**Kick-off: lever arch file for two-hole A4 paper**

Offices and archives want a file that takes a full ream, stands on a shelf and can be worked with one hand on the mechanism. We plan 1,000,000 a year.

**Paper.** A4, 210 × 297 mm, punched to ISO 838: two 6 mm holes, 80 mm apart, centres 12 mm from the edge. The file must hold one ream, 500 sheets of 80 g/m², which is about 50 mm and 2.5 kg. Sheets must pass over the closed rings without catching.

**Shelf.** It stands on its bottom edge, spine outward. Compartments are 360 mm high and 320 mm deep. Shut and empty, it may be 90 mm thick over everything that sticks out. It may weigh 500 g empty. One finger must be able to pull it from a tight row, with up to 30 N.

**Use**
- The open rings leave a gap of at least 10 mm for threading sheets.
- Opening and closing the rings takes one thumb and at most 15 N.
- 30 N on the handle, at either end of its travel, bends nothing.
- If the file is turned over, 100 sheets stay pressed down.
- The front cover stays shut while the file is carried, and opens with a pull of at most 10 N.
- The rings still close properly after 10,000 openings.

**Environment.** Dry indoor rooms and bare hands, for years. Metal must not leave rust marks on the paper.

**Our means.** We are a general stationery manufacturer, with moulding, metal pressing, board converting, printing, wire forming, plating, heat treatment, machining and assembly. Outside suppliers cover castings, extrusions, textiles, springs, fasteners and adhesives.

The designer's answer:

**A ream that hangs from two holes**

The shelf case loads the paper holder hardest. The file stands on its foot, but the sheets hang from their holes. A ream weighs 24.5 N, and its centre lies 105 − 12 = 93 mm from the hole line. Each hole therefore carries 12 N down and 24.5 × 93/80 = 28 N sideways, about 31 N in all.

The first choice is what the paper sits on. Round rings that split in the middle are the obvious alternative. In 90 mm, less two 2 mm covers, two 4 mm wires and about 3 mm of base, the largest is 75 mm inside. A 50 mm stack on it would stagger by 37.5 − √(37.5² − 25²) = 9.5 mm, and a clamp could not slide round the curve. I choose two straight fixed posts, with a pair of arches that swing onto their tips.

The posts are 4 mm wire, which passes freely through a 6 mm hole. With 31 N at mid-stack, 25 mm above the collar, the bending moment is 775 Nmm and the stress 123 MPa, which I put at about half the wire's yield. Each post is straight for 54.7 mm above its collar, then bends 45° toward the arch. The paper takes 50 mm of that and the clamp grips just above it.

**Getting the arches open, and keeping them shut**

Arches sprung shut and pulled apart by hand would need one hand to hold them while the other threads paper. I do the reverse: a leaf spring always urges the arches open, and a lever forces them shut past dead centre. Both arches and the crank between them are one 4 mm wire, so they move together.

The lever's roller sits 14 mm from its pivot and presses on the crank 16.5 mm from the hinge. Over a 55° swing, from 8° past dead centre, the roller rises 14 × (cos 8° − cos 47°) = 4.3 mm. The arches follow by about 14°. Their tips are 71.5 mm from the hinge and travel 17.7 mm. Overlap, wire thickness and preload take some of that, and I expect 12.4 mm clear. A 10 mm arm with the same swing would leave less than 9 mm.

Each post ends in a tapered peg on a cone, and each arch in a drilled cup that seats on the cone, so the joint stays in line. The arch wire is formed so that its cups would go 2.5 mm beyond the posts if they could. That takes up play and leaves about 3 N on each tip, and 4.5 N at dead centre. The roller then carries 30 + 2 × 4.5 × 71.5/16.5 = 69 N, say 70 N, where 30 N is the spring's share. Even if all of it acted on the full 14 mm arm, the thumb, 75.5 mm out, would need 13 N. I expect nearer 3 N.

The spring is stamped from 0.3 mm spring steel and then hardened. It is 40 mm wide at the root and tapered. As a simple beam it sees 6 × 30 × 19.5/(40 × 0.3²) = 975 MPa. I allow for 1,240 MPa, since the load will not spread evenly.

The base is 1.2 mm steel, 104 × 55 mm. The lever's upright is bent up out of it, and leans away from the posts so that the sheets' edges, 12 mm from the holes, pass it. Four rivets spread the load into the back cover.

**A cover that folds and catches**

The covers are 320 mm high and 280 mm deep, which leaves 11.5 mm above and below the paper. Folding solid 2 mm board at a 4 mm outside radius would strain it 1/3, so it would first have to be crushed thin along four lines. Instead a 0.3 mm card wrap carries the creases, at 0.15/3.85 = 4 % strain, and 1.7 mm greyboards are glued inside it, 2 mm short of each crease. This needs only die cutting, folding and gluing. One more millimetre of greyboard would add about 140 g and break the mass limit.

The arch crowns stand 76 mm off the back cover. Two slots in the front cover let them through, so the covers can slope together at the fore edge. The slots also give me the latch: each has a metal eyelet with a nib that snaps 1.5 mm under its arch. The nibs face each other, so they cannot push the wire aside.

A drawn steel ring lines a 25 mm finger hole in the spine.

**Pressing the paper down**

A bar with tight holes would hold, but would drag just as hard every time it was moved. My bar slides freely until a button squeezes two 2 mm spring rods onto the posts. Bowing a rod 1.7 mm over the 80 mm span takes 24 N, so 12 N at each post. Four contacts at a friction of 0.15 hold 4 × 12 × 0.15 = 7 N; 100 sheets weigh 4.9 N.

**Making a million**

- **Boards, wrap and labels:** die cut, with holes kept well clear of the edges.
- **Base, lever and bar:** progressive dies, one thickness each. The base's hinge tabs and hem, and the bar's lips, leave the die open and are closed at assembly.
- **Posts, rivets and roller pin:** cold headed, with shoulders where something must turn.
- **Arch wire and rods:** wire formed. The arch's cups are drilled.
- **Finger ring and eyelets:** drawn from 0.3 mm strip, then clinched.
- **Roller and button:** moulded in acetal.

The steel parts that touch paper are nickel plated, and the rods are stainless. I buy no finished components, only strip, wire, board, card, paper, resin and glue.

Assembly starts with riveting the posts into the base. The button and rods go into the bar, its lips close, and it slides onto the posts. The spring goes in and the hem folds on its tail. The arch wire follows, and the tabs curl over it. With its cups on the posts, small ears are pinched up to keep it in line. The roller is pinned to the lever, and the lever riveted on with the crank held down. The boards and labels are glued, the ring and eyelets clinched, and the mechanism, bar included, riveted to the back cover.

**What each target gets**

- **Ream and punching:** met. The rods grip 51.8 mm above the collars, on the straight run.
- **Sheets passing the joint:** to be tested.
- **Shelf:** met, at 320 mm high, 286 mm deep and 82 mm thick over the arch crowns, against 360, 320 and 90 mm.
- **Mass:** met, at 430 g of the 500 g allowed.
- **Ring gap:** met by calculation, at 12.4 mm where 10 mm is asked.
- **Thumb force:** met, below 13 N before friction. Even a jammed roller, sliding at a friction of 0.3, would add only 70 × 0.3 × 17.3/75.5 = 4.8 N to the 3 N I expect, and the limit is 15 N.
- **30 N on the handle:** to be tested. Lifted against its open stop, the handle sees 148 MPa, but the stop takes about 206 N and the base must prove itself. Pressed down when shut, the handle rests on a rib of the base and sees about 53 MPa.
- **100 sheets held:** met by calculation, at 7 N. Beyond about 140 sheets the bar can slip if the file is turned over.
- **Cover latch:** to be tested. I expect about 2.5 N to open it.
- **Finger pull:** to be tested. The ring presses on the board at about 1 MPa, but the glued spine also carries the pull.
- **10,000 openings:** to be tested. The base yields slightly at the ends of the upright's slits. I estimate a first crack near 78,000 closings, or 18,000 if the arches are 1 mm tight, and sooner from a rough punched edge. Before release the slits' ends must be deburred and fully rounded: only their outer corners have a radius now, of 0.5 mm.
- **Rust marks:** to be tested.

Two more weak spots remain. A sideways knock of about 20 N can bend the flat lever, though it lies inside the cover. The brief's 30 N names no direction, so this stays open: the 2 mm lever must be made thicker or flanged, unless the buyer, still to be asked, counts only the direction of swing. And the thumb gets a ratio of only 5.4 at the middle of the paddle: the 14 mm arm buys ring gap at the cost of leverage.

design.py (build123d, millimetres) builds the pieces and their assembly, and ends with product, the parts list, where each made piece names the folder of its shop programs. Its other words: bodies: what moves as one, the first standing still; joins: how the copies of a body hold; joints: a tree, each at 0 in the pose drawn; after: joints that move first; holds_by: the pair that keeps a setting, or hand, or load; flexible: thin and springy; stops: copies that meet at the end of a range; followers: pushed along until they touch; springs: their two ends; order: each copy with the way it comes from, and how far; show: about six seconds of the product at work; set: formed after fitting; bends: pressed aside as the other moves; limbs: a latch, tab or flap that bends as part of its piece; carries: the load of its use; yearly: how many are made in a year; spec: the ratings, loads, sizes and flows of such a product; aside: pushed off its place meanwhile.

FILE: design.py
"""A4 lever arch file, empty and shut, standing on its bottom edge."""
from math import asin, atan2, cos, degrees, hypot, pi, radians, sin, sqrt, tan

from build123d import *


# Cover: a tough wrap, with lined greyboard glued inside it. Each side of the spine is a band between two creases.
# A gap between the boards makes each crease a hinge, where a board mill crushes one blank with a blunt rule
HEIGHT, WRAP, CORE = 320, 0.3, 1.7
BOARD = WRAP + CORE
SPINE_FLAT, BAND = 66, 7
LEAF_LENGTH, LEAN = 280, 7.4  # each cover, and how far it slopes in
CREASE_R, CORNER_R = 4, 2
SETBACK = 2  # of each board from its crease
SPINE_BOARD_W, STRIP_W, LEAF_W = SPINE_FLAT - 2 * SETBACK, BAND * sqrt(2) - 2 * SETBACK, LEAF_LENGTH - SETBACK
LEAF_S = SETBACK + LEAF_W / 2  # the middle of a cover's board
LABEL_W, LABEL_T = 55, 0.2
LABEL_H, LABEL_Z = 210, 168.5
BARCODE_H, BARCODE_Z = 31, 39.5

# Finger ring and locking eyelets
RIM_T, RIM_H, RIM_R = 0.3, 1, 0.9
CLINCH, CLINCH_R = 1.8, 0.25  # turned over inside the board
RING_D, RING_BORE, RING_Z = 31, 25, 82.5
RING_HOLE = RING_BORE + 2 * RIM_T
EYELET_L, EYELET_W, EYELET_R, EYELET_RIM = 44, 12.5, 5.5, 2.5
EYELET_S = 29.5  # from the crease
# The two nibs face each other, so that they spring the arches and cannot just push them aside.
# Each lies at its barrel's inner end, where it is still under the arch when the file is full
NIB_R, NIB_BLEND, NIB_CATCH, NIB_LIP = 6, 0.6, 1.5, 1
NIB_W = 8  # this much of the barrel is turned inward, and makes no clinch

# The mechanism's own frame: x down the arch hinge, y toward the posts, z off the back cover
PITCH = 80  # ISO 838: 6 mm holes, 80 apart, 12 from the paper's edge
WIRE, WIRE_BEND = 4, 6
HINGE_S = 16.5  # from the crease

# Base
BASE_L, BASE_W, BASE_T, BASE_R, BASE_BACK = 104, 55, 1.2, 6, -9.5
SLIT = 1.3
ENTRY = 0.2  # posts and rivets enter their holes with this play
POST_Y = 39
RIB_L, RIB_W, RIB_H = 27, 7.5, 1.6  # each post stands on the end of a rib
RIB_Y = POST_Y - (RIB_L - RIB_W) / 2
SEAT_L, SEAT_W, SEAT_H = 30, 6, 2  # carries the compressor bar when there is no paper
RIVET_HOLES = [(-46.5, 0), (46.5, 0), (-27, 26.5), (27, 26.5)]  # the setting tool passes arches, lever and bar
TAB_X, TAB_W, CURL_R, CURL = 29.4, 6, WIRE / 2 + 0.1, 270
HINGE_Z = BASE_T + CURL_R
TAB_LENGTH = radians(CURL) * (CURL_R + BASE_T / 2)
HEM_L, HEM_R, HEM_TURN = 42, 0.6, 210  # the back edge, folded down on the spring's tail
HEM_Y = BASE_BACK + BASE_T + HEM_R

# Posts and arch wire
POST_STRAIGHT, POST_R, POST_TURN, POST_END = 58.5, 8, 45, 4
COLLAR_D, COLLAR_H = 6.5, 1
PEG_D, PEG_L, PEG_TIP = 2.2, 1.5, 0.4  # on each post's coned end; tapered, so that the cup swings off it
CUP_D, CUP_DRILL, CUP_DEPTH = 3.5, 2.5, 2.6
ARCH_R, ARCH_LEAN, ARCH_LEG = 22, 10, 25
ARCH_PRELOAD = 2.5  # each cup is this far ahead on its arc about the hinge, so the shut wire stays sprung
ARCH_SWING = 14.2
CRANK_X, CRANK_Y, CRANK_Z, CRANK_TURN = 22, 16.5, 4, 80
EAR_L, EAR_T, EAR_H, END_PLAY = 1.4, 1.6, 1, 0.15  # pinched up outside each curl, to keep the cups in line with the posts

# Rivets (head, shank and tail diameters, then the head's height)
RIVET = (8, 4, 4, 1.2)
PIVOT_RIVET = (10, 5, 3.6, 1.5)
ROLLER_PIN = (6, 3.8, 2.8, 1.2)
RIVET_BORE, ROLL_D, ROLL_H = 2.8, 6, 0.7
PIVOT_SET_D, PIVOT_SET_H, SINK_D = 5.5, 1, 4.2
RIVET_HOLE = RIVET[1] + ENTRY

# Roller and lever, as the sprung crank holds them: each at the top of its play
PIVOT_PLAY, ROLLER_PLAY, SIDE_PLAY = 0.2, 0.25, 0.1
ROLLER_D, ROLLER_WAIST, ROLLER_L, ROLLER_BORE, GROOVE_R = 8, 6.5, 5, ROLLER_PIN[1] + ROLLER_PLAY, 2.8
GATE_Y, POCKET_W, POCKET_DEPTH = 2.7, 1.6, 0.5  # the gate's scar lies sunk in one end face, so that the roller stays free
ARM, OVER_CENTRE, SWING = 14, 8, 55
LEVER_T, LEVER_HEAD, LEVER_L, LEVER_TIP, LEVER_R = 2, 10, 84, 5, 4.5
PADDLE_L, PADDLE_W, PADDLE_BEND, PADDLE_R = 17, 11, 2, 3
ELBOW = Vector(0, -ARM).rotate(Axis.Z, -OVER_CENTRE)  # the roller's pin, from the pivot
LEVER_Z = CRANK_Z + (WIRE + ROLLER_WAIST - ROLLER_PLAY) / 2 - ELBOW.Y
PIVOT_X, PIVOT_Z, PIVOT_HOLE = 4, LEVER_Z - PIVOT_PLAY / 2, PIVOT_RIVET[1] + PIVOT_PLAY

# Upright of the base. It leans away from the posts, so that sheets pass the lever on their way over the tips
UPRIGHT_Y = CRANK_Y + ROLLER_L / 2 + END_PLAY + LEVER_T + SIDE_PLAY  # the lever's side
UPRIGHT_H, UPRIGHT_W, UPRIGHT_R, UPRIGHT_LEAN, SLOPE_L = PIVOT_Z + 4, 36, 4, 16, 14
ROOT_R, K_FACTOR = BASE_T, 0.38
ROOT_Y = UPRIGHT_Y + ROOT_R + BASE_T + SLOPE_L * sin(radians(UPRIGHT_LEAN))
KINK_Z = ROOT_R + BASE_T + SLOPE_L * cos(radians(UPRIGHT_LEAN))  # above this it stands square
FLAP_Y = ROOT_Y - pi / 2 * (ROOT_R + K_FACTOR * BASE_T) - SLOPE_L + KINK_Z  # less a height on the upright: its y in the flat
STOP_X, STOP_Z, STOP_W, STOP_L = 11, -1.5, 4, 3  # a lanced lug, from the pivot, which ends the lever's lift

# Leaf spring, tapered for even stress. Two dimples lie in holes of the base
SPRING_T, SPRING_W, SPRING_TIP_W = 0.3, 40, 6
SPRING_KNEE_Y, SPRING_L, SPRING_BEND = -3, 21.5, 2.4
SPRING_FREE = 19  # degrees that it is bent further than it sits
DIMPLE_D, DIMPLE_H, DIMPLE_HOLE, DIMPLES = 1.2, 0.3, 2, [(-12, -5.2), (12, -5.2)]
HEM_LEG = (HEM_R * (1 - cos(radians(HEM_TURN))) - SPRING_T) / -sin(radians(HEM_TURN))
CRANK_REACH, CRANK_LIFT = CRANK_Y - SPRING_KNEE_Y, CRANK_Z - BASE_T - SPRING_T - SPRING_BEND
SPRING_RISE = degrees(atan2(CRANK_LIFT, CRANK_REACH) + asin((SPRING_BEND - WIRE / 2) / hypot(CRANK_LIFT, CRANK_REACH)))
SPRING_TIP = Vector(0, SPRING_KNEE_Y, BASE_T) + Vector(0, SPRING_L).rotate(Axis.X, SPRING_RISE)

# Compressor bar: the button's cams squeeze a hump in each rod, which presses the rods on the posts
BAR_L, BAR_W, BAR_H, BAR_T = 130, 16, 5.1, 0.6
FLANGE_L, BAR_END_W, BAR_BEND = 98, 15, 0.6  # the end walls stop a released rod, however far it swings off the posts
LIP_L, LIP_GAP = 68, 3  # folded under the rods and the button
EYE_L, EYE_W = 5, 6.8
BAR_RIB_X, BAR_RIB_L, BAR_RIB_W, BAR_RIB_H = 54, 14, 2, 0.6
LUG_X, LUG_W, LUG_L = 31, 2, 3.6  # keep the rods apart for the posts' tips, and clear them as they bow onto the posts
BAR_LIFT = 54
ROD, ROD_L, ROD_BITE, CAM_BITE, SQUEEZE = 2, 128, 0.1, 0.25, 1.7  # drawn locked, pressing into the posts and cams
HUMP_X, HUMP_R = 17, 6
SLIDER_L, SLIDER_W, SLIDER_T = 18, 13, 1.5
CAM_Y, CAM_L, CAM_H = 4.25, 6, 2.1
KNOB_L, KNOB_W, KNOB_H, THROW = 12, 6, 1.2, 18
GRIP_W, GRIP_H, GRIP_PITCH = 1.6, 3.5, 4
BUTTON_PLAY = 0.2
ROD_Z = 2 * BAR_T - BAR_H + END_PLAY + ROD / 2
ROD_SLOPE = SQUEEZE / (PITCH / 2)
HUMP_Y = CAM_Y - ROD / 2 + CAM_BITE

# Faces of the cover
CREASE_X = SPINE_FLAT / 2 + BAND
SPINE = Plane.XZ
FRONT = Plane((CREASE_X, BAND, HEIGHT / 2), Vector(0, 1).rotate(Axis.Z, LEAN), Vector(1, 0).rotate(Axis.Z, LEAN))
BACK = Plane((-CREASE_X, BAND, HEIGHT / 2), (0, 0, -1), Vector(1, 0).rotate(Axis.Z, -LEAN))
BANDS = [Plane((side * (CREASE_X - BAND / 2), BAND / 2, HEIGHT / 2), (1, side, 0), (side, -1, 0)) for side in (1, -1)]
MECHANISM = BACK.location * Pos(0, HINGE_S, BOARD)
EYELETS = [(EYELET_S, side * PITCH / 2) for side in (1, -1)]
FRONT_HOLES = [(s - LEAF_S, z) for s, z in EYELETS]
BACK_HOLES = [(HINGE_S + y - LEAF_S, -x) for x, y in RIVET_HOLES]
SLOT = (EYELET_L - 2 * (EYELET_RIM - RIM_T), EYELET_W - 2 * (EYELET_RIM - RIM_T), EYELET_R - EYELET_RIM + RIM_T)

# Corners of the wires' centre lines, and the radius at each
TIP_WAY = Vector(0, 0, 1).rotate(Axis.X, POST_TURN)
KNEE = Vector(0, POST_Y, POST_STRAIGHT + POST_R * tan(radians(POST_TURN / 2)))
POST_TIP = KNEE + TIP_WAY * (KNEE.Z - POST_STRAIGHT + POST_END)
POINT_L = PEG_L + (WIRE - PEG_D) / 2
POINT = [(0, 0), (PEG_D / 2 - PEG_TIP, 0), (PEG_D / 2, -PEG_L), (WIRE / 2, -POINT_L)]  # radius, and height from the tip
POST_LINE = [Vector(0, POST_Y, RIB_H + BASE_T), KNEE, POST_TIP - TIP_WAY * POINT_L], [POST_R]
MOUTH = POST_TIP - TIP_WAY * (PEG_L + (CUP_D - PEG_D) / 2)  # the cup is seated on the post's cone
HINGE = Vector(0, 0, HINGE_Z)
LEG = HINGE + Vector(0, 0, ARCH_LEG).rotate(Axis.X, ARCH_LEAN)
APEX = Axis(MOUTH, TIP_WAY).intersect(Axis(LEG, (0, 0, 1)))
ARCH_HALF = [*[point + (PITCH / 2, 0, 0) for point in (MOUTH, APEX, LEG, HINGE)], HINGE + (CRANK_X, 0, 0),
             Vector(CRANK_X - CRANK_Y / tan(radians(CRANK_TURN)), CRANK_Y, CRANK_Z)]
ARCH_LINE = ARCH_HALF + [Vector(-p.X, p.Y, p.Z) for p in ARCH_HALF[::-1]], [ARCH_R, ARCH_R, *[WIRE_BEND] * 6, ARCH_R, ARCH_R]
ROD_HALF = [Vector(x, (WIRE + ROD) / 2 - ROD_BITE + ROD_SLOPE * (x - PITCH / 2)) for x in (ROD_L / 2, HUMP_X)]
ROD_LINE = [*ROD_HALF, Vector(0, HUMP_Y), *[Vector(-p.X, p.Y) for p in ROD_HALF[::-1]]], [HUMP_R] * 3

# Outlines of the stampings: x, y and the corner's radius
WINDOW_HALF = [(UPRIGHT_W / 2 + SLIT, ROOT_Y + SLIT / 2, 0.5), (UPRIGHT_W / 2 + SLIT, FLAP_Y - UPRIGHT_H - SLIT, UPRIGHT_R + SLIT)]
CROWN, NAPE, HEEL = [Vector(x * LEVER_HEAD / 2, y * LEVER_HEAD / 2 - drop).rotate(Axis.Z, -OVER_CENTRE)
                     for x, y, drop in ((1, 1, 0), (-1, 1, 0), (-1, -1, ARM))]
THROAT = [Vector(STOP_X + x, STOP_Z - PIVOT_PLAY / 2).rotate(Axis.Z, -SWING) for x in (-3, 3)]  # meets the lug when open
LEVER_TOP, GROUND = THROAT[1].Y, BASE_T + RIB_H - LEVER_Z  # shut, the handle lies on a rib of the base
LEVER_OUTLINE = [*[(p.X, p.Y, 2) for p in THROAT[::-1]], *[(p.X, p.Y, LEVER_R) for p in (CROWN, NAPE, HEEL)],
                 *[(PITCH / 2 - PIVOT_X + x, GROUND, 10) for x in (-RIB_W / 2, RIB_W / 2)],
                 (LEVER_L, LEVER_TOP - LEVER_TIP, 2), (LEVER_L, LEVER_TOP, 0)]
SPRING_TAIL = [(SPRING_W / 2, HEM_Y, 1), (SPRING_W / 2, SPRING_KNEE_Y, 0)]
SPRING_BLADE = [(SPRING_W / 2, 0, 0), (SPRING_TIP_W / 2, SPRING_L, 2)]
BAR_EDGE, BAR_END = BAR_W / 2 - BAR_T - BAR_BEND, BAR_L / 2 - BAR_T - BAR_BEND
END_WALL, SIDE_WALL = BAR_H - BAR_T - BAR_BEND, BAR_H - 2 * (BAR_T + BAR_BEND)
LIP_W = BAR_EDGE - LIP_GAP / 2


def mirrored(half):
    return half + [(-x, y, r) for x, y, r in half[::-1]]


def outline(corners):
    """A face from corners (x, y, radius)."""
    with BuildSketch() as sketch:
        Polygon(*[(x, y) for x, y, _ in corners], align=None)
        for x, y, r in corners:
            if r:
                fillet(sketch.vertices().sort_by_distance((x, y, 0))[0], r)
    return sketch.sketch


def bent_wire(line, diameter):
    corners, radii = line
    with BuildPart() as wire:
        with BuildLine() as path:
            FilletPolyline(*corners, radius=radii)
        with BuildSketch(Plane(corners[0], z_dir=corners[1] - corners[0])):
            Circle(diameter / 2)
        sweep(path=path.wire())
    return wire.part


def bend(radius, thickness, angle, width):
    """A bend about the x axis, from below it round toward +y."""
    with BuildPart() as part:
        with BuildSketch(Plane.XZ), Locations((0, -radius - thickness / 2)):
            Rectangle(width, thickness)
        revolve(axis=Axis.X, revolution_arc=angle)
    return part.part


def emboss(sheet, length, width, height, thickness, x, y):
    """Raises a round-ended flat top, with walls at 45 degrees, from a sheet that lies on z = 0."""
    with BuildPart() as form:
        with BuildSketch(), Locations((x, y)):
            if length != width:
                SlotOverall(max(length, width) + 2 * height, min(length, width) + 2 * height, rotation=90 * (width > length))
            else:
                Circle(width / 2 + height)
        extrude(amount=height, taper=45)
    return sheet + Pos(Z=thickness) * form.part - form.part


def lance(sheet, place, width, length, thickness):
    """Turns a tab down. place: its root in the sheet's middle plane, y toward the opening."""
    opening = Box(width, length, thickness, align=(Align.CENTER, Align.MIN, Align.CENTER))
    tab = Pos(Z=(thickness / 2 - length) / 2) * Box(width, thickness, length + thickness / 2)
    return sheet - place * opening + place * tab


def make_cover():
    fore_edge = FRONT.from_local_coords((LEAF_LENGTH, 0))
    half = [(SPINE_FLAT / 2, 0), (CREASE_X, BAND), (fore_edge.X, fore_edge.Y)]
    with BuildPart() as cover:
        with BuildSketch():
            with BuildLine():
                FilletPolyline(*[(-x, y) for x, y in half[::-1]], *half, radius=CREASE_R)
                offset(amount=WRAP, side=Side.LEFT)
            make_face()
        extrude(amount=HEIGHT)
        fillet(cover.edges().filter_by(Plane.XY).sort_by(Axis.Y)[-4:], CORNER_R)
        with BuildSketch(SPINE), Locations((0, RING_Z)):
            Circle(RING_HOLE / 2)
        with BuildSketch(FRONT), Locations(*EYELETS):
            RectangleRounded(*SLOT)
        with BuildSketch(Plane(MECHANISM)), Locations(*RIVET_HOLES):
            Circle(RIVET_HOLE / 2)
        extrude(amount=-BOARD, mode=Mode.SUBTRACT)
    return cover.part


def board(width, hole=None, places=()):
    with BuildPart() as panel:
        with BuildSketch():
            RectangleRounded(width, HEIGHT, CORNER_R)
            for place in places:
                add(Pos(*place) * hole, mode=Mode.SUBTRACT)
        extrude(amount=CORE)
    return panel.part


def make_front_board():
    return board(LEAF_W, RectangleRounded(*SLOT), FRONT_HOLES)


def make_back_board():
    return board(LEAF_W, Circle(RIVET_HOLE / 2), BACK_HOLES)


def make_spine_board():
    return board(SPINE_BOARD_W, Circle(RING_HOLE / 2), [(0, RING_Z - HEIGHT / 2)])


def make_band_strip():
    return board(STRIP_W)


def make_spine_label():
    with BuildPart() as label:
        with BuildSketch():
            Rectangle(LABEL_W, LABEL_H)
            with Locations((0, RING_Z - LABEL_Z)):
                Circle(RING_HOLE / 2, mode=Mode.SUBTRACT)
        extrude(amount=LABEL_T)
    return label.part


def make_barcode_label():
    with BuildPart() as label:
        with BuildSketch():
            Rectangle(LABEL_W, BARCODE_H)
        extrude(amount=LABEL_T)
    return label.part


def rim_hollow(rim, hole):
    between_walls = offset(rim, -RIM_T) - offset(hole, RIM_T)
    with BuildPart() as hollow:
        extrude(between_walls, RIM_H - RIM_T)
        fillet(hollow.edges().group_by(Axis.Z)[-1], RIM_R - RIM_T)
    return hollow.part


def grommet(rim, hole, grip, clinched=True):
    """A hollow rounded rim on z = 0, and a barrel that is turned over behind the board."""
    hollow, barrel, turned_over = rim_hollow(rim, hole), offset(hole, RIM_T) - hole, offset(hole, CLINCH) - hole
    with BuildPart() as part:
        extrude(rim - hole, RIM_H)
        fillet(part.edges().group_by(Axis.Z)[-1], RIM_R)
        add(hollow, mode=Mode.SUBTRACT)
        extrude(barrel, -grip)
        if clinched:
            extrude(Pos(Z=-grip) * turned_over, -RIM_T)
            fillet(part.faces().sort_by(Axis.Z)[0].inner_wires()[0].edges(), CLINCH_R)
    return part.part


def ring_outlines():
    return Circle(RING_D / 2), Circle(RING_BORE / 2)


def eyelet_outlines():
    rim = RectangleRounded(EYELET_L, EYELET_W, EYELET_R)
    return rim, offset(rim, -EYELET_RIM)


def nib(inset):
    """A cone at 45 degrees that grows out of the barrel's lower side, with a rounded crest and a lip for a lead-in."""
    wall = EYELET_W / 2 - EYELET_RIM
    depth = wall - WIRE / 2 + NIB_CATCH + NIB_BLEND * (sqrt(2) - 1)
    r = NIB_R - inset * sqrt(2)
    with BuildPart() as cone:
        with BuildSketch(Plane.XZ.offset(wall + NIB_R - depth)), Locations((0, -depth)):
            add(outline([(0, r, 0), (0, -NIB_LIP, 0), (r - NIB_LIP, -NIB_LIP, 0), (r, 0, NIB_BLEND - inset)]))
        revolve(axis=Axis((0, depth - wall - NIB_R, 0), (0, 0, 1)))
        split(bisect_by=Plane.XZ.offset(wall + RIM_T), keep=Keep.BOTTOM)
    return cone.part


def make_finger_ring():
    return grommet(*ring_outlines(), BOARD + LABEL_T)


def make_eyelet():
    behind_nib = Pos(0, EYELET_RIM - RIM_T - EYELET_W / 2, -BOARD) * Box(NIB_W, CLINCH, RIM_T, align=(Align.CENTER, Align.MAX, Align.MAX))
    return grommet(*eyelet_outlines(), BOARD) - behind_nib + nib(0) - nib(RIM_T)


def make_upright():
    """Bent up from the base's window: the root, a slope, and a square land for the lever's head."""
    root = Pos(0, ROOT_Y, BASE_T + ROOT_R) * Rot(Z=180)
    slope = root * Rot(X=90 - UPRIGHT_LEAN)
    with BuildPart() as land:
        with BuildSketch():
            add(outline(mirrored([(UPRIGHT_W / 2, KINK_Z, 0), (UPRIGHT_W / 2, UPRIGHT_H, UPRIGHT_R)])))
            with Locations((PIVOT_X, PIVOT_Z)):
                Circle(PIVOT_RIVET[2] / 2, mode=Mode.SUBTRACT)
        extrude(amount=BASE_T, dir=(0, 0, -1))
    stop = Pos(PIVOT_X + STOP_X, PIVOT_Z + STOP_Z + STOP_W / 2, -BASE_T / 2) * Rot(Z=90) * Rot(Y=180)
    lanced = lance(land.part, stop, STOP_W, STOP_L, BASE_T)
    with BuildPart() as upright:
        with Locations(root):
            add(bend(ROOT_R, BASE_T, 90 - UPRIGHT_LEAN, UPRIGHT_W))
        with Locations(slope * Pos(Z=-ROOT_R)):
            Box(UPRIGHT_W, SLOPE_L, BASE_T, align=(Align.CENTER, Align.MIN, Align.MAX))
        with Locations(slope * Pos(Y=SLOPE_L)):
            add(bend(ROOT_R, BASE_T, UPRIGHT_LEAN, UPRIGHT_W))
        with Locations(Plane.XZ.offset(-UPRIGHT_Y)):
            add(lanced)
    return upright.part


def make_base(curl=CURL, hem_turn=HEM_TURN):
    """Set at assembly: the hinge tabs are curled round the arch wire, and the hem is folded down on the spring's tail."""
    with BuildPart() as plate:
        with BuildSketch():
            with Locations((0, BASE_BACK + BASE_W / 2)):
                RectangleRounded(BASE_L, BASE_W, BASE_R)
            add(outline(mirrored(WINDOW_HALF)), mode=Mode.SUBTRACT)
            with Locations((-TAB_X, (TAB_LENGTH + SLIT / 2) / 2), (TAB_X, (TAB_LENGTH + SLIT / 2) / 2)):
                RectangleRounded(TAB_W + 2 * SLIT, TAB_LENGTH + 1.5 * SLIT, 0.5, mode=Mode.SUBTRACT)
            with Locations((0, ROOT_Y + SLIT / 2)):
                Rectangle(UPRIGHT_W, SLIT)
            with Locations((-TAB_X, -SLIT / 2), (TAB_X, -SLIT / 2)):
                Rectangle(TAB_W, SLIT)
            with Locations((0, HEM_Y + SLIT / 2)):
                RectangleRounded(HEM_L + 2 * SLIT, 4, 0.5, align=(Align.CENTER, Align.MAX), mode=Mode.SUBTRACT)
                Rectangle(HEM_L, SLIT)
            with Locations(*RIVET_HOLES):
                Circle(RIVET_HOLE / 2, mode=Mode.SUBTRACT)
            with Locations(*DIMPLES):
                Circle(DIMPLE_HOLE / 2, mode=Mode.SUBTRACT)
        extrude(amount=BASE_T)
    sheet = emboss(plate.part, SEAT_L, SEAT_W, SEAT_H, BASE_T, 0, POST_Y)
    for x in (-PITCH / 2, PITCH / 2):
        sheet = emboss(sheet, RIB_W, RIB_L, RIB_H, BASE_T, x, RIB_Y)
    upright = make_upright()
    with BuildPart() as base:
        add([sheet, upright])
        with Locations((-PITCH / 2, POST_Y), (PITCH / 2, POST_Y)):
            Hole((WIRE + ENTRY) / 2)
        with Locations(Pos(0, HEM_Y, BASE_T + HEM_R) * Rot(Z=180)):
            add(bend(HEM_R, BASE_T, hem_turn, HEM_L))
            with Locations(Rot(X=hem_turn) * Pos(Z=-HEM_R)):  # the rest of the hem, straight
                leg = HEM_LEG + radians(HEM_TURN - hem_turn) * (HEM_R + BASE_T / 2)
                Box(HEM_L, leg, BASE_T, align=(Align.CENTER, Align.MIN, Align.MAX))
        with Locations((-TAB_X, 0, HINGE_Z), (TAB_X, 0, HINGE_Z)):
            add(bend(CURL_R, BASE_T, curl, TAB_W))
    return base.part

def make_post():
    """Headed with its collar and peg. The knurled tail swells into its hole when it is riveted, and keeps the post from turning."""
    with BuildPart() as post:
        add(bent_wire(POST_LINE, WIRE))
        with Locations((0, POST_Y, RIB_H - COLLAR_H / 2), (0, POST_Y, RIB_H + BASE_T + COLLAR_H / 2)):
            Cylinder(COLLAR_D / 2, COLLAR_H)
        with Locations((0, POST_Y, RIB_H + BASE_T / 2)):
            Cylinder((WIRE + ENTRY) / 2, BASE_T)
        rims = post.edges().filter_by(GeomType.CIRCLE).filter_by(lambda e: abs(e.radius - COLLAR_D / 2) < 0.01)
        fillet(rims.sort_by(Axis.Z)[::3], COLLAR_H / 2)
        with BuildSketch(Plane(POST_TIP, (1, 0, 0), Vector(1, 0, 0).cross(TIP_WAY))):
            Polygon(*POINT, (0, -POINT_L), align=None)
        revolve(axis=Axis(POST_TIP, TIP_WAY))
    return post.part


def make_arch_wire(ears=True):
    """Drawn as it sits when shut. The ears are pinched up once the cups are on the posts."""
    with BuildPart() as arch:
        add(bent_wire(ARCH_LINE, WIRE))
        with Locations(*[Plane(MOUTH + (x, 0, 0), z_dir=-TIP_WAY) for x in (-PITCH / 2, PITCH / 2)]):
            CounterSinkHole(CUP_DRILL / 2, CUP_D / 2, CUP_DEPTH, 90)
            with Locations((0, 0, -CUP_DEPTH)):
                Cone(0, CUP_DRILL / 2, 0.3 * CUP_DRILL, align=(Align.CENTER, Align.CENTER, Align.MAX), mode=Mode.SUBTRACT)
        if ears:
            with BuildSketch(Plane.XY.offset(HINGE_Z)), GridLocations(2 * (TAB_X + END_PLAY) + TAB_W + EAR_L, 0, 2, 1):
                Rectangle(EAR_L, EAR_T)
            extrude(amount=WIRE / 2 + EAR_H)
    return arch.part


def make_leaf_spring():
    knee = Pos(0, SPRING_KNEE_Y, SPRING_T + SPRING_BEND)
    flip = Pos(Z=SPRING_T) * Rot(Y=180)
    with BuildPart() as flat:
        extrude(outline(mirrored(SPRING_TAIL)), SPRING_T, dir=(0, 0, 1))
    with BuildPart() as blade:
        extrude(outline(mirrored(SPRING_BLADE)), SPRING_T, dir=(0, 0, 1))
    tail = flat.part
    for x, y in DIMPLES:
        tail = emboss(tail, DIMPLE_D, DIMPLE_D, DIMPLE_H, SPRING_T, x, y)
    with BuildPart() as spring:
        add(flip * tail)
        with Locations(knee):
            add(bend(SPRING_BEND, SPRING_T, SPRING_RISE, SPRING_W))
        with Locations(knee * Rot(X=SPRING_RISE) * Pos(Z=-SPRING_T - SPRING_BEND)):
            add(blade.part)
    return spring.part


def make_lever():
    # Stamped, as the wire former cannot coin a flat round an elbow
    paddle_x = LEVER_L - PADDLE_L / 2
    with BuildPart() as lever:
        with BuildSketch():
            add(outline(LEVER_OUTLINE))
            Circle(PIVOT_HOLE / 2, mode=Mode.SUBTRACT)
        extrude(amount=LEVER_T)
        with Locations(Pos(ELBOW) * Rot(X=180)):
            CounterSinkHole(ROLLER_PIN[2] / 2, SINK_D / 2, LEVER_T, 90)
        with Locations((paddle_x, LEVER_TOP, LEVER_T + PADDLE_BEND)):
            add(bend(PADDLE_BEND, LEVER_T, 90, PADDLE_L))
        with BuildSketch(Plane.XZ.offset(-LEVER_TOP - PADDLE_BEND)), Locations((paddle_x, 0)):
            add(outline(mirrored([(PADDLE_L / 2, LEVER_T + PADDLE_BEND, 0), (PADDLE_L / 2, PADDLE_W, PADDLE_R)])))
        extrude(amount=LEVER_T, dir=(0, 1, 0))
    return lever.part


def make_roller():
    with BuildPart() as roller:
        with BuildSketch(Plane.XZ):
            with Locations((ROLLER_BORE / 2, 0)):
                Rectangle((ROLLER_D - ROLLER_BORE) / 2, ROLLER_L, align=(Align.MIN, Align.MIN))
            with Locations((ROLLER_WAIST / 2 + GROOVE_R, ROLLER_L / 2)):
                Circle(GROOVE_R, mode=Mode.SUBTRACT)
        revolve(axis=Axis.Z)
        with BuildSketch():
            SlotCenterPoint((0, GATE_Y / 2), (0, GATE_Y), POCKET_W)
        extrude(amount=POCKET_DEPTH, mode=Mode.SUBTRACT)
    return roller.part


def rivet_body(sizes, shank_length, tail_length):
    """The head above, the shank standing on z = 0, the tail below."""
    head, shank, tail, head_h = sizes
    with BuildPart() as body:
        with BuildSketch(Plane.XY.offset(shank_length)):
            Circle(head / 2)
        extrude(amount=head_h)
        fillet(body.edges().sort_by(Axis.Z)[-1], head_h * 0.7)
        Cylinder(shank / 2, shank_length, align=(Align.CENTER, Align.CENTER, Align.MIN))
        Cylinder(tail / 2, tail_length, align=(Align.CENTER, Align.CENTER, Align.MAX))
    return body.part


def make_rivet():
    with BuildPart() as rivet:
        add(rivet_body(RIVET, BOARD, BASE_T))
        with BuildSketch(Plane.XY.offset(-BASE_T)):
            Circle(ROLL_D / 2)
        extrude(amount=-ROLL_H)
        Cylinder(RIVET_BORE / 2, BASE_T + ROLL_H, align=(Align.CENTER, Align.CENTER, Align.MAX), mode=Mode.SUBTRACT)
        fillet(rivet.edges().group_by(Axis.Z)[0], ROLL_H * 0.8)
    return rivet.part


def make_pivot_rivet():
    with BuildPart() as rivet:
        add(rivet_body(PIVOT_RIVET, LEVER_T + 2 * SIDE_PLAY, BASE_T))
        with BuildSketch(Plane.XY.offset(-BASE_T)):
            Circle(PIVOT_SET_D / 2)
        extrude(amount=-PIVOT_SET_H)
        fillet(rivet.edges().sort_by(Axis.Z)[0], PIVOT_SET_H * 0.7)
    return rivet.part


def make_roller_pin():
    with BuildPart() as pin:
        add(rivet_body(ROLLER_PIN, ROLLER_L + 2 * END_PLAY, LEVER_T))
        with Locations((0, 0, -LEVER_T)):  # riveted flush in the lever's countersink
            Cone(SINK_D / 2, ROLLER_PIN[2] / 2, (SINK_D - ROLLER_PIN[2]) / 2, align=(Align.CENTER, Align.CENTER, Align.MIN))
    return pin.part


def bar_flange(width, length):
    """A square bend of the bar, and the wall beyond it."""
    with BuildPart() as flange:
        add(bend(BAR_BEND, BAR_T, 90, width))
        with BuildSketch(Plane.XZ.offset(-BAR_BEND)):
            add(outline(mirrored([(width / 2, 0, 0), (width / 2, length, 1)])))
        extrude(amount=BAR_T, dir=(0, 1, 0))
    return flange.part


def make_bar(lips=True):
    """The top lies on z = 0, and the flanges hang below it. The lips are folded once the button and rods are in."""
    quarter = [(FLANGE_L / 2, BAR_EDGE, 0), (BAR_END, BAR_END_W / 2, 0)]
    sides, ends = [[Rot(Z=turn + half) * Pos(0, edge, -BAR_BEND) * Rot(Y=180) for half in (0, 180)]
                   for turn, edge in ((0, BAR_EDGE), (90, BAR_END))]
    with BuildPart() as top:
        with BuildSketch():
            add(outline(mirrored(quarter + [(x, -y, r) for x, y, r in quarter[::-1]])))
            with GridLocations(PITCH, 0, 2, 1):
                RectangleRounded(EYE_L, EYE_W, 0.5, mode=Mode.SUBTRACT)
            with Locations((THROW / 2, 0)):
                RectangleRounded(KNOB_L + THROW, KNOB_W + 2 * BUTTON_PLAY, 0.5, mode=Mode.SUBTRACT)
        extrude(amount=BAR_T, dir=(0, 0, 1))
    sheet = top.part
    for side in (-1, 1):
        sheet = emboss(sheet, BAR_RIB_L, BAR_RIB_W, BAR_RIB_H, BAR_T, side * BAR_RIB_X, 0)
        sheet = lance(sheet, Pos(side * LUG_X, 0, BAR_T / 2) * Rot(Z=90 * side), LUG_W, LUG_L, BAR_T)
    with BuildPart() as bar:
        add(sheet)
        with Locations(*ends):
            add(bar_flange(BAR_END_W, END_WALL))
        with Locations(*sides):
            add(bar_flange(FLANGE_L, SIDE_WALL))
            if lips:
                with Locations(Pos(Z=SIDE_WALL) * Rot(X=90)):
                    add(bar_flange(LIP_L, LIP_W))
    return bar.part


def make_grip_rod():
    return bent_wire(ROD_LINE, ROD)


def make_button():
    """The slider's top is z = 0, with the knob above it and a cam below each side."""
    cam_w = SLIDER_W / 2 - CAM_Y
    with BuildPart() as button:
        with BuildSketch():
            RectangleRounded(SLIDER_L, SLIDER_W, 1.5)
        extrude(amount=-SLIDER_T)
        with BuildSketch(Plane.XY.offset(-SLIDER_T)), GridLocations(0, SLIDER_W - cam_w, 1, 2):
            RectangleRounded(CAM_L, cam_w, 1)
        extrude(amount=-CAM_H)
        with BuildSketch():
            RectangleRounded(KNOB_L, KNOB_W, 1)
        extrude(amount=KNOB_H)
        with BuildSketch(Plane.XY.offset(KNOB_H)), GridLocations(GRIP_PITCH, 0, 3, 1):
            SlotOverall(KNOB_W - 1, GRIP_W, rotation=90)
        extrude(amount=GRIP_H, taper=2)
    return button.part


UPRIGHT = MECHANISM * Pos(PIVOT_X, UPRIGHT_Y, PIVOT_Z) * Rot(X=90)
LEVER = UPRIGHT * Pos(0, PIVOT_PLAY / 2, SIDE_PLAY)
PIN = LEVER * Pos(ELBOW) * Pos(Z=LEVER_T)
ROLLER = PIN * Pos(0, ROLLER_PLAY / 2, END_PLAY)
BAR = MECHANISM * Pos(0, POST_Y, BASE_T + SEAT_H + BAR_H - BAR_T)

if __name__ == "__main__":
    strip, eyelet, rivet, post, rod = make_band_strip(), make_eyelet(), make_rivet(), make_post(), make_grip_rod()
    assembly = Compound(children=[
        Location() * make_cover(),  # Cover-1
        FRONT.location * Pos(LEAF_S, 0, -BOARD) * make_front_board(),  # Front board-1
        BACK.location * Pos(0, LEAF_S, WRAP) * Rot(Z=90) * make_back_board(),  # Back board-1
        SPINE.location * Pos(0, HEIGHT / 2, -BOARD) * make_spine_board(),  # Spine board-1
        *[band.location * Pos(Z=-BOARD) * strip for band in BANDS],  # Band strip
        SPINE.location * Pos(0, LABEL_Z) * make_spine_label(),  # Spine label-1
        SPINE.location * Pos(0, BARCODE_Z) * make_barcode_label(),  # Barcode label-1
        SPINE.location * Pos(0, RING_Z, LABEL_T) * make_finger_ring(),  # Finger ring-1
        *[FRONT.location * Pos(*place) * Rot(Z=turn) * eyelet for place, turn in zip(EYELETS, (180, 0))],  # Eyelet
        MECHANISM * make_base(),  # Base-1
        *[MECHANISM * Pos(x, y) * Rot(X=180) * rivet for x, y in RIVET_HOLES],  # Rivet
        *[MECHANISM * Pos(X=x) * post for x in (-PITCH / 2, PITCH / 2)],  # Post
        MECHANISM * make_arch_wire(),  # Arch wire-1
        MECHANISM * Pos(Z=BASE_T) * make_leaf_spring(),  # Leaf spring-1
        LEVER * make_lever(),  # Lever-1
        UPRIGHT * make_pivot_rivet(),  # Pivot rivet-1
        PIN * make_roller_pin(),  # Roller pin-1
        ROLLER * make_roller(),  # Roller-1
        BAR * make_bar(),  # Compressor bar-1
        *[BAR * Pos(Z=ROD_Z) * Rot(Z=turn) * rod for turn in (0, 180)],  # Grip rod
        BAR * Pos(Z=-END_PLAY) * make_button(),  # Button-1
    ])


def at(x, y, z, frame=MECHANISM):
    return list((frame * Pos(x, y, z)).position)


def way(x, y, z):
    return list(DOWN * x + OUT * y + UP * z)


DOWN, OUT, UP = BACK.x_dir, BACK.y_dir, BACK.z_dir  # the mechanism's x, y and z
FOLD = FRONT.from_local_coords((0, 0, -2 * WRAP))  # each cover's crease
OPEN = {"front": 90, "back": 40}
RIVETS = [f"Rivet-{n}" for n in range(1, 5)]
BOARDS = ["Spine board-1", "Band strip-1", "Band strip-2", "Front board-1", "Back board-1"]
ON_FRONT = ["Front board-1", "Eyelet-1", "Eyelet-2"]
STRIP, HEADING, PLATED = "steel DC01", "cold-heading steel C10C", "nickel"

product = {
    "name": "Lever arch file",
    "yearly": 1000000,
    "pieces": {
        "Cover": {"folder": "cover", "material": "card", "finish": "black card"},
        "Front board": {"folder": "front_board", "material": "card", "finish": "black card"},
        "Back board": {"folder": "back_board", "material": "card", "finish": "black card"},
        "Spine board": {"folder": "spine_board", "material": "card", "finish": "black card"},
        "Band strip": {"folder": "band_strip", "material": "card", "finish": "black card"},
        "Spine label": {"folder": "spine_label", "material": "card", "finish": "white card"},
        "Barcode label": {"folder": "barcode_label", "material": "card", "finish": "white card"},
        "Finger ring": {"folder": "finger_ring", "material": STRIP, "finish": PLATED, "set": True},
        "Eyelet": {"folder": "eyelet", "material": STRIP, "finish": PLATED, "set": True},
        "Base": {"folder": "base", "material": STRIP, "finish": PLATED, "set": True},
        "Rivet": {"folder": "rivet", "material": HEADING, "finish": PLATED, "set": True},
        "Post": {"folder": "post", "material": HEADING, "finish": PLATED, "set": True},
        "Arch wire": {"folder": "arch_wire", "material": HEADING, "finish": PLATED, "set": True},
        "Leaf spring": {"folder": "leaf_spring", "material": "spring steel", "finish": "blackened steel", "flexible": True},
        "Lever": {"folder": "lever", "material": "mild steel S235", "finish": PLATED},
        "Pivot rivet": {"folder": "pivot_rivet", "material": HEADING, "finish": PLATED, "set": True},
        "Roller pin": {"folder": "roller_pin", "material": HEADING, "finish": PLATED, "set": True},
        "Roller": {"folder": "roller", "material": "acetal (POM)", "finish": "white plastic"},
        "Compressor bar": {"folder": "compressor_bar", "material": STRIP, "finish": PLATED, "set": True},
        "Grip rod": {"folder": "grip_rod", "material": "stainless spring steel 301", "finish": "stainless steel", "flexible": True},
        "Button": {"folder": "button", "material": "acetal (POM)", "finish": "black plastic"},
    },
    "bodies": {
        "file": ["Cover-1"],
        "arches": ["Arch wire-1"],
        "lever": ["Lever-1", "Roller pin-1"],
        "roller": ["Roller-1"],
        "bar": ["Compressor bar-1", "Grip rod-1", "Grip rod-2"],
        "button": ["Button-1"],
    },
    "limbs": [
        {"name": "front", "of": "Cover-1", "box": [[0, FOLD.Y, -1], [50, 300, HEIGHT + 1]], "at": list(FOLD),
         "axis": [0, 0, -1], "range": [0, 150], "with": ON_FRONT},
        {"name": "back", "of": "Cover-1", "box": [[-50, FOLD.Y, -1], [0, 300, HEIGHT + 1]], "at": [-FOLD.X, FOLD.Y, FOLD.Z],
         "axis": [0, 0, 1], "range": [0, 90 + LEAN], "after": {"front": 90},
         "with": ["Back board-1", "Base-1", "Post-1", "Post-2", "Leaf spring-1", "Pivot rivet-1", *RIVETS]},
    ],
    "joins": [
        *[[name, "Cover-1", "glue"] for name in (*BOARDS, "Spine label-1", "Barcode label-1")],
        ["Finger ring-1", "Spine board-1", "stake"], ["Eyelet-1", "Front board-1", "stake"], ["Eyelet-2", "Front board-1", "stake"],
        *[[name, "Base-1", "stake"] for name in ("Post-1", "Post-2", "Pivot rivet-1", *RIVETS)],
        ["Roller pin-1", "Lever-1", "stake"],
        ["Leaf spring-1", "Base-1", "stake"],  # the hem is folded down on its tail
    ],
    "joints": [
        {"name": "lever", "type": "hinge", "on": "back", "moves": "lever", "at": at(0, 0, LEVER_T / 2, LEVER), "axis": list(-OUT),
         "range": [0, SWING], "after": OPEN, "holds_by": ["Roller-1", "Arch wire-1"]},
        {"name": "roller", "type": "hinge", "on": "lever", "moves": "roller", "at": at(0, 0, ROLLER_L / 2, ROLLER), "axis": list(-OUT)},
        {"name": "arches", "type": "hinge", "on": "back", "moves": "arches", "at": at(*HINGE), "axis": list(DOWN), "range": [-0.6, ARCH_SWING]},
        {"name": "button", "type": "slide", "on": "bar", "moves": "button", "at": at(0, 0, 0, BAR), "axis": list(DOWN),
         "range": [0, THROW], "after": OPEN, "holds_by": ["Button-1", "Grip rod-1"]},
        # With the arches open, the bar tilts round the posts' bends and comes off; only its straight run is a joint
        {"name": "bar", "type": "slide", "on": "back", "moves": "bar", "at": at(PITCH / 2, 0, 0, BAR), "axis": list(UP),
         "range": [0, BAR_LIFT], "after": {**OPEN, "button": THROW}, "holds_by": ["Grip rod-1", "Post-1"]},
    ],
    "stops": [
        {"joint": "lever", "at": 0, "between": ["Lever-1", "Base-1"]},
        {"joint": "lever", "at": SWING, "between": ["Lever-1", "Base-1"]},
        {"joint": "button", "at": 0, "between": ["Button-1", "Compressor bar-1"]},
        {"joint": "button", "at": THROW, "between": ["Button-1", "Compressor bar-1"]},
        {"joint": "bar", "at": 0, "between": ["Compressor bar-1", "Base-1"]},
        {"joint": "bar", "at": BAR_LIFT, "between": ["Compressor bar-1", "Post-1"]},  # only until the bar tilts
    ],
    "followers": [{"joint": "arches", "between": ["Arch wire-1", "Roller-1"], "toward": 1}],
    "springs": [{"copy": "Leaf spring-1", "from": ["back", at(0, HEM_Y, BASE_T)], "to": ["arches", at(*SPRING_TIP)]}],
    "bends": [["Grip rod-1", "Button-1"], ["Grip rod-2", "Button-1"]],
    "order": [
        {"group": "lever", "steps": [
            {"put": ["Lever-1"]},
            {"put": ["Roller-1"], "from": list(-OUT), "travel": 15},
            {"put": ["Roller pin-1"], "from": list(-OUT), "travel": 15}]},
        {"group": "bar", "steps": [
            {"put": ["Compressor bar-1"]},
            {"put": ["Button-1"], "from": list(-UP), "travel": 15},
            {"put": ["Grip rod-1", "Grip rod-2"], "from": list(-UP), "travel": 15}]},
        {"group": "mechanism", "steps": [
            {"put": ["Base-1"]},
            {"put": ["Post-1", "Post-2"], "from": list(UP), "travel": 15},
            {"put": ["@bar"], "path": [way(0, 0, 53.5), way(0, -3, 4), way(0, -1.8, 4), way(0, 0, 15)]},
            {"put": ["Leaf spring-1"], "path": [way(0, 3, 0), way(0, -2, 40)]},
            {"put": ["Arch wire-1"], "path": [way(*TIP_WAY * 3), way(0, 0, 90)]},
            {"put": ["@lever"], "path": [way(0, 0, 4), way(0, -4, 0), way(0, 0, 16), way(100, 0, 0)]},
            {"put": ["Pivot rivet-1"], "from": list(-OUT), "travel": 15}]},
        {"put": ["Cover-1"]},
        {"put": BOARDS, "from": [0, 0, 1], "travel": HEIGHT + 10},
        {"put": ["Spine label-1", "Barcode label-1"], "from": [0, -1, 0], "travel": 10},
        {"put": ["Finger ring-1"], "from": [0, -1, 0], "travel": 10},
        {"put": ["Eyelet-1", "Eyelet-2"], "from": list(FRONT.z_dir), "travel": 15},
        {"put": ["@mechanism"], "path": [way(0, 0, 3), way(-260, 0, 0)],
         "aside": {name: [20, 0, 0] for name in ("front", *ON_FRONT)}},
        {"put": RIVETS, "from": list(-UP), "travel": 15},
    ],
    "carries": [{"on": ["Post-1", "Post-2"], "newtons": 25}],  # 500 sheets hang on the posts
    "spec": {
        "size": [82, 286, HEIGHT],
        "grams": 430,
        "work": [{"drive": "lever", "by": "finger", "out": "arches", "travel": 14}],
        "loads": [{"joint": "lever", "newtons": 30}],
    },
    "show": [
        {"move": {"front": 145}, "seconds": 1.2},
        {"move": {"back": 20, "button": THROW}, "seconds": 0.5},
        {"move": {"lever": SWING, "roller": -270}, "seconds": 0.8},
        {"move": {"bar": 48}, "seconds": 0.7},
        {"move": {"bar": 0}, "seconds": 0.6},
        {"move": {"lever": 0, "roller": 0}, "seconds": 0.8},
        {"move": {"back": 0, "button": 0}, "seconds": 0.5},
        {"move": {"front": 0}, "seconds": 1.2},
    ],
}
